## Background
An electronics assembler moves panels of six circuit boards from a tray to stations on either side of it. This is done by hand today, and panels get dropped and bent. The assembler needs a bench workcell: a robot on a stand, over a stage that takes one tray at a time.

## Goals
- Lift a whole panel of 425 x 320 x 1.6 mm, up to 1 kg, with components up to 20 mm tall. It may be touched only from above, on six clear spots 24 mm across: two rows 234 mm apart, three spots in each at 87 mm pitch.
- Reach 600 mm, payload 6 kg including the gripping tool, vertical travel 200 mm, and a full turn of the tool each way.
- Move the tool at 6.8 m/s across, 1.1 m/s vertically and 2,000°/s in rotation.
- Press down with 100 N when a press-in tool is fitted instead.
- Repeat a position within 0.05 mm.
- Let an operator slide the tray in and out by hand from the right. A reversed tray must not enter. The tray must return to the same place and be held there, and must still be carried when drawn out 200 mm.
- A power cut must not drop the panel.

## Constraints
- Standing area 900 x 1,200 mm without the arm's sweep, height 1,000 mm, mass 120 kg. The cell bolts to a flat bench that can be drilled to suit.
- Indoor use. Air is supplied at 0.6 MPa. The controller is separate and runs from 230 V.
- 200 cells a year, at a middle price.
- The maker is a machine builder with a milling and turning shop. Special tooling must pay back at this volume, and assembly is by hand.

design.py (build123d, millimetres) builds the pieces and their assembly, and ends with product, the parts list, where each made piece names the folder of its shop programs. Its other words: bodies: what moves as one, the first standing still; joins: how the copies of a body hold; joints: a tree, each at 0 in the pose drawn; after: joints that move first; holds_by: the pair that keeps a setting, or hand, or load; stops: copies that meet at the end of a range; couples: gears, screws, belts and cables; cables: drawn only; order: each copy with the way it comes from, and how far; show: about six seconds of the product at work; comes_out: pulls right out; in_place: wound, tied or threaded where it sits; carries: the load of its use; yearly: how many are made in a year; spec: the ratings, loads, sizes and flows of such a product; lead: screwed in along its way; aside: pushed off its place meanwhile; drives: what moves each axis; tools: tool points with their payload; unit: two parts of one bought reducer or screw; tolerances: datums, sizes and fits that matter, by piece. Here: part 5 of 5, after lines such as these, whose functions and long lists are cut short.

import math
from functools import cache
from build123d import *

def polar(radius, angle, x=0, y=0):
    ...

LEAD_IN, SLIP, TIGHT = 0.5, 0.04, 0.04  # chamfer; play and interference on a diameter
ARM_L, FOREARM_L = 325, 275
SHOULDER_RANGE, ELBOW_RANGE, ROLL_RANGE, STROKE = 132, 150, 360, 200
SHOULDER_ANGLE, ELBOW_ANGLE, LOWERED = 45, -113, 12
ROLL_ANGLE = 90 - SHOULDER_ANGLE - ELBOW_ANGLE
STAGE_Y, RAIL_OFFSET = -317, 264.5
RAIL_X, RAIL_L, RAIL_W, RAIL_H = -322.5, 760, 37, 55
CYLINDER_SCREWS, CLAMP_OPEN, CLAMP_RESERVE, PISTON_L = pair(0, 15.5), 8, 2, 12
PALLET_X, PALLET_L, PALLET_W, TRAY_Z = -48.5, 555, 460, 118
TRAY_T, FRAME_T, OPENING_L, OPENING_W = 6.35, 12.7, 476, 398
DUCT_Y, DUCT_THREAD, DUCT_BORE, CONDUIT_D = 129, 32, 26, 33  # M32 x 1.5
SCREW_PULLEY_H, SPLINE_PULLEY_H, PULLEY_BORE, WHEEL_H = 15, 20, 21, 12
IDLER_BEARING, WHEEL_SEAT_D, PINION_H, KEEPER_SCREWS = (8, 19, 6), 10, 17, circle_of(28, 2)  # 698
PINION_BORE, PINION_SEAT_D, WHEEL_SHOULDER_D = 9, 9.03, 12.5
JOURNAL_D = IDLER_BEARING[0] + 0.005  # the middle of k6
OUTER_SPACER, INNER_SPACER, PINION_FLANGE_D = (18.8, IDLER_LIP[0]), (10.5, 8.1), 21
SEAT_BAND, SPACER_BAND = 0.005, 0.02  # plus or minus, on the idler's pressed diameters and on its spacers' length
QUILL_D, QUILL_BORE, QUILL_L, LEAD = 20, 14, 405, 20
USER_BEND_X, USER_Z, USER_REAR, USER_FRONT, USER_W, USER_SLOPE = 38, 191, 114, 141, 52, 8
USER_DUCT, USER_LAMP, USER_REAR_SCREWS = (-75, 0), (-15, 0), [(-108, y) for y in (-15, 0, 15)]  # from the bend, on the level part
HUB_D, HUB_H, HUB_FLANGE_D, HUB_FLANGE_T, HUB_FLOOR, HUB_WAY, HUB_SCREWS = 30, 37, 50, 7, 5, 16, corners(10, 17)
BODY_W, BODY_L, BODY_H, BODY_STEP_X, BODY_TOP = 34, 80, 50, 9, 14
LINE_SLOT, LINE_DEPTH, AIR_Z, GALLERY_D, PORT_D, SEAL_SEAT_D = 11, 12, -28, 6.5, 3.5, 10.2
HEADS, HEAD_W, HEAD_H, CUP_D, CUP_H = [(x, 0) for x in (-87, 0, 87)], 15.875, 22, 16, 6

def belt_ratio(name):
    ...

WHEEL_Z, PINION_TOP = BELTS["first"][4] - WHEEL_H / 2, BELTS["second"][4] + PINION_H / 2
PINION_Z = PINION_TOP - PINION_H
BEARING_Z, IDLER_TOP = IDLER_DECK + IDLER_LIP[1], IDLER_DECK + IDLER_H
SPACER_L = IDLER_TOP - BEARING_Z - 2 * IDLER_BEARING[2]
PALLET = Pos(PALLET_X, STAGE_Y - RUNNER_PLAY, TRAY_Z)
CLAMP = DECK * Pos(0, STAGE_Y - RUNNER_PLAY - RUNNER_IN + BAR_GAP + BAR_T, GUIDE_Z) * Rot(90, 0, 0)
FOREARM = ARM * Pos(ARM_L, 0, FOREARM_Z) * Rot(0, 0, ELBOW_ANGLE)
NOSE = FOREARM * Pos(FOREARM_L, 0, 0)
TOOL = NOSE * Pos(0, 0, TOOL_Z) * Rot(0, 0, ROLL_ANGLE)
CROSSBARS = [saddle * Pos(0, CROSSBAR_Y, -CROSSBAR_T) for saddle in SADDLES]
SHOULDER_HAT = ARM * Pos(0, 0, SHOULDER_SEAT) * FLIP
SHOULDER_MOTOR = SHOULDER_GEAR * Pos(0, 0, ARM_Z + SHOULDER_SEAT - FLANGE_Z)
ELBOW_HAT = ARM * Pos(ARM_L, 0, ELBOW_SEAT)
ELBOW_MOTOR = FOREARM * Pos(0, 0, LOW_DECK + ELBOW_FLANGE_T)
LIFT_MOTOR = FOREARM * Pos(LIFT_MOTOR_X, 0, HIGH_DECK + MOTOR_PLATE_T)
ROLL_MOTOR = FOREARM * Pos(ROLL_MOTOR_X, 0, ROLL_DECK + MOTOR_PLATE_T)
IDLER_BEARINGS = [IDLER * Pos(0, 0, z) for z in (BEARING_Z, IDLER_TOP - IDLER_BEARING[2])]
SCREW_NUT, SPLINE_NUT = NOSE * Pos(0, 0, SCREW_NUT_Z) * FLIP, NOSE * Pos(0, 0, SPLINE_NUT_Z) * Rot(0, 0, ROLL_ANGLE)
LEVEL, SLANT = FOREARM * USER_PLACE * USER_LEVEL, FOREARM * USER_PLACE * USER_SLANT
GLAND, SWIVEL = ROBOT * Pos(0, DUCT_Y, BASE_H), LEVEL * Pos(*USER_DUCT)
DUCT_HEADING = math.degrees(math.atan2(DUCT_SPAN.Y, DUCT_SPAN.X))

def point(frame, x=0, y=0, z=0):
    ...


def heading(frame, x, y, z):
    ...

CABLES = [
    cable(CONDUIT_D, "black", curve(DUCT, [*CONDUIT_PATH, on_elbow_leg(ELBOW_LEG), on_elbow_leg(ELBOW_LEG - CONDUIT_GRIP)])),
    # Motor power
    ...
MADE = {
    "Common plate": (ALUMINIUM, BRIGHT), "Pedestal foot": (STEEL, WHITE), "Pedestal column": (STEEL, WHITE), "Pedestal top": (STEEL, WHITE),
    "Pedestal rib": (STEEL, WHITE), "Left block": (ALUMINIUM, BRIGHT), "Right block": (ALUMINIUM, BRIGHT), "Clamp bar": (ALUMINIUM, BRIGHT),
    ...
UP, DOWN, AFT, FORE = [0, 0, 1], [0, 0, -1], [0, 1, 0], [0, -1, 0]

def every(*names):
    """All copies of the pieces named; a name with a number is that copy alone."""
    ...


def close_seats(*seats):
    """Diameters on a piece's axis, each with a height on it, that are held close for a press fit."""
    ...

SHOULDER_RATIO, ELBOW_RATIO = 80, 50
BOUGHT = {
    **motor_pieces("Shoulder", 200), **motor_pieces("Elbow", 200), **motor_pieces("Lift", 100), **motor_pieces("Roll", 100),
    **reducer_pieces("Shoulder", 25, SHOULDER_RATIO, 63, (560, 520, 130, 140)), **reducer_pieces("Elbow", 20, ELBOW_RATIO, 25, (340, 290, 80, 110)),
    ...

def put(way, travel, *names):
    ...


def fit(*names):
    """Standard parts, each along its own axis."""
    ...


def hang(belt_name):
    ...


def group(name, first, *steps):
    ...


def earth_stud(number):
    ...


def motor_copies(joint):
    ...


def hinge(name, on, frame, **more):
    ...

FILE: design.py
def visit(x, y, seconds):
    """The move that brings the quill over a place with the tool square to the rails."""
    elbow = -math.degrees(math.acos((x * x + y * y - ARM_L ** 2 - FOREARM_L ** 2) / (2 * ARM_L * FOREARM_L)))
    arm = math.degrees(math.atan2(y, x) - math.atan2(*polar(FOREARM_L, elbow, ARM_L)[::-1]))
    u, v = polar(USER_BEND_X + USER_DUCT[0], arm + elbow, *polar(ARM_L, arm))
    move = {"shoulder": arm + 90 - SHOULDER_ANGLE, "elbow": elbow - ELBOW_ANGLE, "roll": -arm - elbow - ROLL_ANGLE,
            "conduit elbow": math.degrees(math.atan2(v - DUCT_Y, u)) - DUCT_HEADING}
    return {"move": {joint: round(angle, 1) for joint, angle in move.items()}, "seconds": seconds}


SLANT_UP, SLANT_DOWN = heading(SLANT, *UP), heading(SLANT, *DOWN)
CLAMP_COPIES = every("Clamp bar", "Guide bush", "Cylinder rod", "Rod nut", "Floating joint")
PICK = -147  # the cups on a 1.6 mm board in the nest
product = {
    "name": "SCARA robot workcell with tray stage",
    "yearly": 200,
    "pieces": {**{name: {"folder": name.lower().replace(" ", "_"), "material": material, "finish": finish} for name, (material, finish) in MADE.items()}, **BOUGHT},
    "bodies": {
        "frame": ["Common plate-1"],
        "shoulder rotor": every("Shoulder rotor", "Shoulder wave generator", "Shoulder set screw"),
        "arm": every("First arm", "Shoulder flexspline", "Shoulder roller bearing", "Shoulder long screw", "Shoulder short screw", "Shoulder arm O-ring", "Shoulder buffer",
                     "Elbow flexspline", "Elbow roller bearing", "Elbow ring screw", "Elbow ring washer", "Elbow arm O-ring", "Elbow buffer",
                     "Shoulder buffer screw", "Elbow buffer screw"),
        "elbow rotor": every("Elbow rotor", "Elbow wave generator", "Elbow set screw"),
        "forearm": every("Forearm", "Elbow circular spline", "Elbow spline O-ring", "Elbow spline screw", "Elbow flange", "Elbow flange screw", "Elbow flange washer",
                         "Elbow flange O-ring", "Elbow motor O-ring", "Elbow stator", "Elbow encoder", "Elbow motor screw", "Elbow stop screw", "Motor plate",
                         "Lift stator", "Lift brake", "Lift encoder", "Lift motor screw", "Lift plate screw", "Lift plate washer", "Lift belt",
                         "Roll stator", "Roll brake", "Roll encoder", "Roll motor screw", "Roll plate screw", "Roll plate washer", "First roll belt", "Second roll belt",
                         "Idler housing", "Idler bearing outer ring", "Bearing spacer", "Bearing keeper", "Keeper screw", "Idler screw", "Idler washer",
                         "Nut plate", "Nut plate screw", "Screw nut bearing", "Spline nut bearing", "Upper ring screw", "Lower ring screw", "Lower cap", "Cap screw",
                         "Rear bracket", "Front bracket", "Rear bracket screw", "Front bracket screw", "Brake board", "Brake board standoff", "Brake board screw",
                         "Cover", "Cover screw", "Cover washer", "User plate", "User plate screw", "Rear clinch nut", "Front clinch nut",
                         "Lamp", "Brake button", "User panel nut", "Large air union-3", "Large air union-4",
                         "Small air union-2", "D-sub socket-2", "Jack post-3", "Jack post-4", "Plug screw", "Tool plug",
                         "Air elbow", "Cable tie", "Swivel socket", "Swivel nut", "Strain relief-2",
                         "Earth screw-2", "Earth lock washer-2", "Earth lug-2", "Earth nut-2"),
        "conduit elbow": every("Swivel elbow"),
        "lift rotor": every("Lift rotor", "Lift motor pulley", "Lift set screw"),
        "roll rotor": every("Roll rotor", "Roll motor pulley", "Roll set screw"),
        "idler": every("Idler shaft", "Idler wheel", "Idler pinion", "Inner spacer", "Pinion flange", "Idler bearing inner ring", "Idler shaft screw", "Idler shaft washer"),
        "screw nut": every("Ball screw nut", "Screw pulley", "Upper pulley screw", "Nut bumper"),
        "spline nut": every("Ball spline nut", "Spline pulley", "Lower pulley screw"),
        "quill": every("Quill", "Stop collar", "Quill circlip", "Quill bumper", "Collar screw", "Line bush", "Line grip", "Ejector plug",
                       "Tool hub", "Hub set screw", "Hub screw", "Tool block", "Vacuum ejector", "Ejector screw", "Vacuum pipe",
                       "Ejector O-ring", "End block", "Tool beam", "Beam screw", "Beam O-ring", "Saddle", "Saddle screw", "Saddle plug", "Saddle O-ring", "Crossbar", "Crossbar screw",
                       "Crossbar plug", "Crossbar O-ring", "Pickup head", "Head O-ring", "Suction cup", "Short hollow screw", "Long hollow screw"),
        "clamp": CLAMP_COPIES,
        "pallet": every("Tray", "Tray frame", "Frame strip", "Near runner", "Far runner", "Corner insert", "Frame screw", "Frame washer", "Frame nut", "Runner screw", "Strip screw")},
    "joints": [
        hinge("shoulder", "frame", SHOULDER_HAT, moves="arm", range=[-SHOULDER_RANGE - SHOULDER_ANGLE, SHOULDER_RANGE - SHOULDER_ANGLE]),
        hinge("elbow", "arm", ELBOW_HAT, moves="forearm", range=[-ELBOW_RANGE - ELBOW_ANGLE, ELBOW_RANGE - ELBOW_ANGLE]),
        hinge("roll", "forearm", NOSE, moves="spline nut", range=[-ROLL_RANGE, ROLL_RANGE]),
        {"name": "lift", "type": "slide", "on": "spline nut", "moves": "quill", "at": point(NOSE), "axis": UP, "range": [LOWERED - STROKE, LOWERED]},
        hinge("shoulder rotor", "frame", SHOULDER_MOTOR), hinge("elbow rotor", "forearm", ELBOW_MOTOR),
        hinge("screw nut", "forearm", SCREW_NUT), hinge("lift rotor", "forearm", LIFT_MOTOR),
        hinge("idler", "forearm", IDLER_BEARINGS[0]), hinge("roll rotor", "forearm", ROLL_MOTOR),
        hinge("conduit elbow", "forearm", SWIVEL),  # has no stop, but the conduit keeps it within half a turn each way
        {"name": "clamp", "type": "slide", "on": "frame", "moves": "clamp", "at": point(CLAMP), "axis": AFT, "range": [0, CLAMP_OPEN]},
        {"name": "pallet", "type": "slide", "on": "frame", "moves": "pallet", "at": point(PALLET), "axis": [1, 0, 0], "range": [0, RAIL_X + RAIL_L - PALLET_X + OPENING_L / 2],
         "comes_out": True, "after": {"clamp": CLAMP_OPEN}, "holds_by": ["Clamp bar-1", "Near runner-1"]}],
    "stops": [{"joint": "pallet", "at": 0, "between": ["Near runner-1", "Datum stop-1"]}, {"joint": "clamp", "at": 0, "between": ["Clamp bar-1", "Near runner-1"]}],
    "couples": [
        {"follows": "shoulder rotor", "drive": "shoulder", "ratio": -SHOULDER_RATIO, "between": every("Shoulder wave generator", "Shoulder flexspline"), "unit": True},
        {"follows": "elbow rotor", "drive": "elbow", "ratio": ELBOW_RATIO, "between": every("Elbow wave generator", "Elbow flexspline"), "unit": True},
        # In a roll the lift motor also turns the screw nut with the quill, one to one
        {"follows": "screw nut", "drive": "lift", "ratio": -360 / LEAD, "between": every("Ball screw nut", "Quill"), "unit": True},
        {"follows": "lift rotor", "drive": "screw nut", "ratio": belt_ratio("lift"), "between": every("Lift motor pulley", "Screw pulley"), "belt": "Lift belt-1"},
        {"follows": "idler", "drive": "roll", "ratio": belt_ratio("second"), "between": every("Idler pinion", "Spline pulley"), "belt": "Second roll belt-1"},
        {"follows": "roll rotor", "drive": "idler", "ratio": belt_ratio("first"), "between": every("Roll motor pulley", "Idler wheel"), "belt": "First roll belt-1"}],
    "drives": [
        {"joint": "shoulder", "by": every("Shoulder stator", "Shoulder rotor"), "rated": 40, "peak": 120, "speed": 375},
        {"joint": "elbow", "by": every("Elbow stator", "Elbow rotor"), "rated": 25, "peak": 56, "speed": 600},
        {"joint": "lift", "by": every("Lift stator", "Lift rotor"), "rated": 135, "peak": 400, "speed": 1100, "brake": True, "with": "roll"},
        {"joint": "roll", "by": every("Roll stator", "Roll rotor"), "rated": 4.4, "peak": 13, "speed": 2000, "brake": True},
        {"joint": "clamp", "by": ["Cylinder body-1", "Cylinder rod-1"], "rated": 172, "peak": 172, "speed": 100}],  # both cylinders at 0.5 MPa
    "carries": [{"on": ["Tool beam-1"], "newtons": 60}],
    "tools": [{"on": "Quill-1", "at": point(TOOL, 0, 0, HUB_FLOOR), "payload_kg": 6}],
    # Supply rails, all from the separate controller (230 V, 1.1 kVA) through the power socket and the signal socket:
    #   200 V three-phase from four servo amplifiers: shoulder and elbow 1.5 A (4.5 A peak), lift and roll 1.1 A (3.3 A peak); 0.5 mm2 leads, 7 A contacts.
    #   24 V 1 A for both brakes (0.3 A each) and the lamp; 5 V 0.5 A for the encoders; 3.6 V from the backup cell, through a resistor and a diode, while the controller is off.
    # Each motor has its own lead from its amplifier, with U, V, W and frame earth; with the brake lead's five wires and the base's earth they take 22 of the 24 power pins.
    # Each encoder has a serial lead to the battery board, which passes it on to the signal socket. A new cell is plugged into the board's second socket before the old one comes out.
    # Motor and encoder leads are screened. Each encoder's screen runs from its case to a pole of its plug; the battery board's earth plane carries it on to the
    # signal socket's shell, and through four plated holes and their steel standoffs to the earthed connector plate. The motors' screens end on the power socket's shell.
    # A lost turn count is found again at the buffers, at the quill's bumper and by the quill's flat; the angle within a motor turn needs no cell.
    # The brake lead brings 24 V, the two brake outputs and the lamp output to the brake board, which feeds both coils, the release button and the lamp.
    # Each coil is quenched through a diode and a 47 V Zener in series, so its current falls to 15% in a third of L/R; the brake outputs bear 100 V.
    # The stop button and guard door are wired to the controller in two channels; the amplifiers brake the arm, are cut and short the windings, and the brakes close.
    # The ejector's valve and vacuum switch (24 V 0.1 A) are on the 15 user wires; clamp valve and pallet sensor on the valve's M12 plug.
    "cables": CABLES,
    # Set screws, pulley screws and all nuts go in with threadlocker; plugs and cups with thread sealant.
    "order": [
        {"put": ["Common plate-1"]},
        # The plate lies on trestles, open from below, until the rails are on.
        put(UP, 20, "Near post", "Far post"), put(DOWN, 35, "Post screw"),
        put(UP, 20, "Clamp valve", "Filter regulator", "Pallet sensor"), *fit("Service screw"),
        put(UP, 20, "Left block", "Right block"),
        put(AFT, 100, "Cylinder body", "Cylinder rod"), *fit("Cylinder screw"), put(AFT, 30, "Rod nut"),
        group("clamp bar", ["Clamp bar"], put(FORE, 30, "Guide bush"), put(FORE, 20, "Floating joint")),
        put(AFT, 40, "@clamp bar"), put(FORE, 580, "Guide rod"),
        # The blocks float until the bar, run to and fro, has lined them and the rods up with its bushes.
        put(UP, 75, "Block screw"), put(UP, 25, "Guide set screw"),
        group("near rail", ["Near rail"], put(AFT, 20, "Datum stop-1")), group("far rail", ["Far rail"], put(FORE, 20, "Datum stop-2")),
        put([1, 0, 0], 70, "@near rail"), put([1, 0, 0], 70, "@far rail"), put(DOWN, 95, "Rail screw"),
        group("pedestal", ["Pedestal foot"], put(UP, 20, "Pedestal column"), put(UP, 20, "Pedestal top"), put(DOWN, 30, "Pedestal rib")),
        *fit("Pedestal dowel"), put(UP, 20, "@pedestal"), *fit("Pedestal bolt", "Foot dowel"),
        group("pallet", ["Tray"], put(UP, 20, "Tray frame"), *fit("Frame screw", "Frame washer", "Frame nut"),
              put(UP, 20, "Corner insert"), put(DOWN, 20, "Near runner", "Far runner"), *fit("Runner screw"),
              put(UP, 20, "Frame strip"), *fit("Strip screw")),
        {**put([1, 0, 0], 780, "@pallet"), "aside": dict.fromkeys(CLAMP_COPIES, [0, CLAMP_OPEN, 0])},  # with the clamp open
        group("shoulder motor", ["Shoulder flange"], put(DOWN, 10, "Shoulder motor O-ring"), put(DOWN, 40, *motor_copies("Shoulder")), *fit("Shoulder motor screw"),
              put(UP, 30, "Shoulder wave generator"), *fit("Shoulder set screw")),
        group("connector plate", ["Connector plate"], put(AFT, 15, "Battery board standoff"), put(FORE, 15, "Battery board"), *fit("Battery board screw"),
              put(AFT, 20, "Power socket", "Signal socket", "D-sub socket-1", "Large air union-1", "Large air union-2", "Small air union-1"),
              put(FORE, 15, "Power socket nut", "Signal socket nut"), put(FORE, 15, "Base panel nut"),
              put(AFT, 15, "Jack post-1", "Jack post-2"), *fit("Jack post nut"), *earth_stud(1),
              put(FORE, 15, "Cell clip"), put(UP, 35, "Backup cell")),
        group("elbow motor", ["Elbow flange"], put(DOWN, 10, "Elbow flange O-ring"), put(UP, 10, "Elbow motor O-ring"), put(UP, 40, *motor_copies("Elbow")), *fit("Elbow motor screw"),
              put(DOWN, 30, "Elbow wave generator"), *fit("Elbow set screw")),
        # Each endless belt is hung over its flanged pulley on the bench, and goes in with it; the large pulleys have no flanges.
        group("lift motor", ["Motor plate-1"], put(UP, 35, *motor_copies("Lift")), *fit("Lift motor screw"), put(DOWN, 30, "Lift motor pulley"), *fit("Lift set screw"),
              hang("Lift belt")),
        group("roll motor", ["Motor plate-2"], put(UP, 35, *motor_copies("Roll")), *fit("Roll motor screw"), put(DOWN, 30, "Roll motor pulley"), *fit("Roll set screw"),
              hang("First roll belt")),
        group("idler", ["Idler housing"], put(UP, 30, "Idler bearing outer ring-1", "Idler bearing inner ring-1"), put(UP, 25, "Bearing spacer", "Inner spacer"),
              put(UP, 15, "Idler bearing outer ring-2", "Idler bearing inner ring-2"), put(UP, 10, "Bearing keeper"), *fit("Keeper screw"),
              group("idler shaft", ["Idler shaft"], put(DOWN, 20, "Idler wheel"), put(UP, 45, "Idler pinion"), put(UP, 30, "Pinion flange")),
              put(DOWN, 35, "@idler shaft"), *fit("Idler shaft washer", "Idler shaft screw"), hang("Second roll belt")),
        group("screw nut", ["Screw nut bearing", "Ball screw nut"], put(DOWN, 15, "Screw pulley"), *fit("Upper pulley screw")),
        group("rear bracket", ["Rear bracket"], put(heading(FOREARM, -1, 0, 0), 15, "Brake board standoff"), put(DOWN, 8, "Rear clinch nut"), *earth_stud(2)),
        group("front bracket", ["Front bracket"], put(SLANT_DOWN, 8, "Front clinch nut")),
        group("user plate", ["User plate"], put(UP, 20, "Swivel socket", "Swivel elbow"), put(DOWN, 15, "Swivel nut", "Strain relief-2"),
              put(UP, 20, "Lamp"), put(DOWN, 15, "User panel nut-5"),
              put(SLANT_UP, 20, "Large air union-3", "Large air union-4", "Small air union-2", "Brake button", "D-sub socket-2"),
              put(SLANT_DOWN, 15, *every("User panel nut")[:4]), put(SLANT_UP, 15, "Jack post-3", "Jack post-4")),
        group("robot", ["First arm"], put(DOWN, 40, "Shoulder arm O-ring"), *fit("Shoulder buffer screw"), put(DOWN, 15, "Shoulder buffer"),
              put(DOWN, 45, "Shoulder flexspline", "Shoulder roller bearing", "Shoulder circular spline"), *fit("Shoulder long screw"), put(DOWN, 40, "Shoulder short screw"),
              put(DOWN, 10, "Shoulder spline O-ring"), put(DOWN, 40, "@shoulder motor"), put(DOWN, 115, "Shoulder spline screw"),
              group("base", ["Base"], put(DOWN, 130, *every("Earth lock washer")[2:]), put(DOWN, 130, *every("Earth lug")[2:]), put(DOWN, 140, "Base earth screw")),
              put(DOWN, 120, "@base"), *fit("Shoulder flange screw", "Shoulder stop screw"),
              group("gland", ["Conduit gland"], put(DOWN, 15, "Strain relief-1")), put(UP, 20, "@gland"),
              put(UP, 35, "Elbow arm O-ring"), *fit("Elbow buffer screw"), put(UP, 15, "Elbow buffer"),
              put(UP, 40, "Elbow flexspline", "Elbow roller bearing", "Elbow circular spline"), *fit("Elbow ring washer", "Elbow ring screw"), put(UP, 10, "Elbow spline O-ring"),
              group("forearm", ["Forearm"], *fit("Elbow stop screw")), put(UP, 20, "@forearm"), *fit("Elbow spline screw"),
              put(UP, 50, "@rear bracket"), put(UP, 180, "Rear bracket screw"), put(heading(FOREARM, 1, 0, 0), 20, "Brake board"), *fit("Brake board screw"),
              put(UP, 200, "@elbow motor"), put(UP, 170, "Elbow flange washer"), put(UP, 180, "Elbow flange screw"),
              # The spline nut stays on the quill.
              put(DOWN, 360, "Spline nut bearing", "Ball spline nut", "Quill"), *fit("Lower ring screw"), put(UP, 300, "Spline pulley"), *fit("Lower pulley screw"),
              # The idler comes down with its belt round the quill and its wheel into the first belt. With both belts open from above,
              # the idler is pulled back, gauged and tightened first, and then the roll motor.
              put(UP, 70, "@roll motor"), put(UP, 300, "@idler"), *fit("Idler washer", "Idler screw", "Roll plate washer", "Roll plate screw"),
              # The lift belt comes down round the quill and the idler's barrel, and lies slack until the nut plate is tight.
              # In service it is drawn out through the nut plate's bore and over the raised screw nut; idler and nut plate stay as they are.
              put(UP, 280, "@lift motor"),
              # The screw nut is wound from its transfer sleeve onto the quill's top; the quill, run up and down, centres the nut plate before that is tightened.
              put(UP, 260, "Nut plate"), {**put(UP, 280, "@screw nut"), "lead": LEAD, "at": point(NOSE)}, *fit("Upper ring screw", "Nut plate screw"),
              *fit("Lift plate washer", "Lift plate screw"),
              put(UP, 20, "@front bracket"), *fit("Front bracket screw"), put(DOWN, 110, "Lower cap"), *fit("Cap screw"),
              # Each collar is drawn back against its circlip before it is clamped.
              put(DOWN, 55, "Quill bumper"), put(UP, 220, "Nut bumper"), put(DOWN, 50, "Stop collar-1"), put(UP, 20, "Stop collar-2"),
              put(DOWN, 40, "Quill circlip-1"), put(UP, 10, "Quill circlip-2"), *fit("Collar screw"), put(UP, 20, "Line bush"),
              # The cover is threaded on the conduit first, and slides down over the fitted user plate
              put(UP, 260, "Cover"), put(UP, 30, "@user plate"), *fit("User plate screw", "Cover washer", "Cover screw"),
              put(AFT, 30, "@connector plate"), *fit("Panel screw")),
        put(UP, 30, "@robot"), *fit("Foot washer", "Foot screw"),
        group("tool", ["Tool block"], put([1, 0, 0], 15, "Ejector O-ring"), put([1, 0, 0], 20, "Vacuum ejector"), *fit("Ejector screw"),
              put(AFT, 15, "Vacuum pipe-1"), put(FORE, 15, "Vacuum pipe-2"), put(AFT, 15, "End block-1"), put(FORE, 15, "End block-2"),
              group("beam", ["Tool beam"], put(UP, 10, "Beam O-ring")), put(DOWN, 15, "@beam"), *fit("Beam screw"),
              *[step for side in (1, 2) for step in (
                  group(f"crossbar {side}", [f"Crossbar-{side}"], *fit(*every("Crossbar plug")[2 * side - 2:2 * side]), put(UP, 10, *every("Crossbar O-ring")[3 * side - 3:3 * side]),
                        put(UP, 10, f"Saddle-{side}"), *fit(*every("Crossbar screw")[2 * side - 2:2 * side], f"Saddle plug-{side}"),
                        put(UP, 10, *every("Saddle O-ring")[side - 1::2]),
                        *[step for k in range(3 * side - 2, 3 * side + 1) for step in (
                            group(f"head {k}", [f"Pickup head-{k}"], put(UP, 10, f"Head O-ring-{k}"), put(DOWN, 10, f"Suction cup-{k}")), put(DOWN, 10, f"@head {k}"))],
                        put(UP, 35, f"Long hollow screw-{side}", *every("Short hollow screw")[2 * side - 2:2 * side])),
                  put(DOWN, 20, f"@crossbar {side}"))],
              # The tool's lines, fed down through quill and hub, are laid in the grip before the hub closes on it.
              *fit("Saddle screw"), put(UP, 20, "Line grip"), put(UP, 10, "Tool hub"), *fit("Hub screw")),
        put(DOWN, 40, "@tool"), *fit("Hub set screw"), put(AFT, 12, "Ejector plug"), put(SLANT_UP, 15, "Tool plug", "Air elbow"), put(SLANT_UP, 30, "Plug screw"),
        {"put": every("Cable tie"), "in_place": "tied"}],
    "joins": [
        ["Pedestal column-1", "Pedestal foot-1", "weld"], ["Pedestal column-1", "Pedestal top-1", "weld"],  # MIG fillets all round
        *[[rib, other, "weld"] for rib in every("Pedestal rib") for other in every("Pedestal top", "Pedestal column")],
        ["Datum stop-1", "Near rail-1", "press"], ["Datum stop-2", "Far rail-1", "press"],
        ["Idler wheel-1", "Idler shaft-1", "press"], ["Idler pinion-1", "Idler shaft-1", "press"],
        ["Ejector plug-1", "Vacuum ejector-1", "press"],  # its contacts and latch grip
        ["Cell clip-1", "Connector plate-1", "glue"], ["Backup cell-1", "Cell clip-1", "clamp"],
        ["Air elbow-1", "Small air union-2", "press"],  # the union's collet bites its stem
        ["Strain relief-1", "Conduit gland-1", "press"], ["Strain relief-2", "Swivel socket-1", "press"],
        ["Line bush-1", "Quill-1", "press"], ["Line grip-1", "Tool block-1", "press"], ["Nut bumper-1", "Ball screw nut-1", "glue"],
        # Standoffs and clinch nuts are pressed in until the sheet flows into their groove
        *[[copy, other, how] for piece, other, how in (
            ("Guide bush", "Clamp bar-1", "press"), ("Corner insert", "Tray frame-1", "press"), ("Idler bearing inner ring", "Idler shaft-1", "press"),
            ("Battery board standoff", "Connector plate-1", "press"), ("Brake board standoff", "Rear bracket-1", "press"),
            ("Rear clinch nut", "Rear bracket-1", "press"), ("Front clinch nut", "Front bracket-1", "press"),
            ("Pedestal dowel", "Common plate-1", "press"), ("Foot dowel", "Pedestal top-1", "press"), ("Quill bumper", "Quill-1", "press"),
            ("Stop collar", "Quill-1", "clamp"), ("Quill circlip", "Quill-1", "snap"), ("Vacuum pipe", "Tool block-1", "glue")) for copy in every(piece)],
        *[[ring, screw, "press"] for ring, screw in zip(every("Shoulder buffer", "Elbow buffer"), every("Shoulder buffer screw", "Elbow buffer screw"))],
        *[[pipe, block, "glue"] for pipe, block in zip(every("Vacuum pipe"), every("End block"))]],
    "tolerances": {
        "Idler shaft": close_seats((WHEEL_SEAT_D + TIGHT, WHEEL_H / 2), (PINION_SEAT_D, PINION_Z + PINION_H / 2 - WHEEL_Z), (JOURNAL_D, BEARING_Z - WHEEL_Z)),
        "Idler wheel": close_seats((WHEEL_SEAT_D, WHEEL_H / 2)),
        "Idler pinion": close_seats((PINION_BORE, PINION_H / 2)),
        # The spacers match within the bearings' end play, so the shaft's screw puts no load on the balls.
        **{name: {"datums": [[sum(ring) / 4, 0, 0]], "features": [{"at": [sum(ring) / 4, 0, SPACER_L], "place": SPACER_BAND}]}
           for name, ring in (("Bearing spacer", OUTER_SPACER), ("Inner spacer", INNER_SPACER))}},
    "show": [
        {"move": {"lift": PICK}, "seconds": 0.7}, {"move": {"lift": 0}, "seconds": 0.6},
        visit(560, -160, 1.2), {"move": {"lift": PICK}, "seconds": 0.6}, {"move": {"lift": 0}, "seconds": 0.6},
        visit(-430, -260, 1.4), visit(PALLET_X, STAGE_Y, 0.9), {"move": {"lift": PICK}, "seconds": 0.6}, {"move": {"lift": 0, "clamp": CLAMP_OPEN}, "seconds": 0.6},
        {"move": {"pallet": 200}, "seconds": 0.8}],
    "spec": {"grams": 99300,
             "loads": [{"on": "Quill-1", "newtons": 100, "way": UP, "at": point(TOOL, 0, 0, HUB_FLOOR)}],
             "flows": [{"of": "air", "bar": 0.8, "bore": 2, "in": point(bar, *HEADS[0], -HEAD_H), "out": point(TOOL, BODY_STEP_X + 5, 0, AIR_Z)} for bar in CROSSBARS]},
}
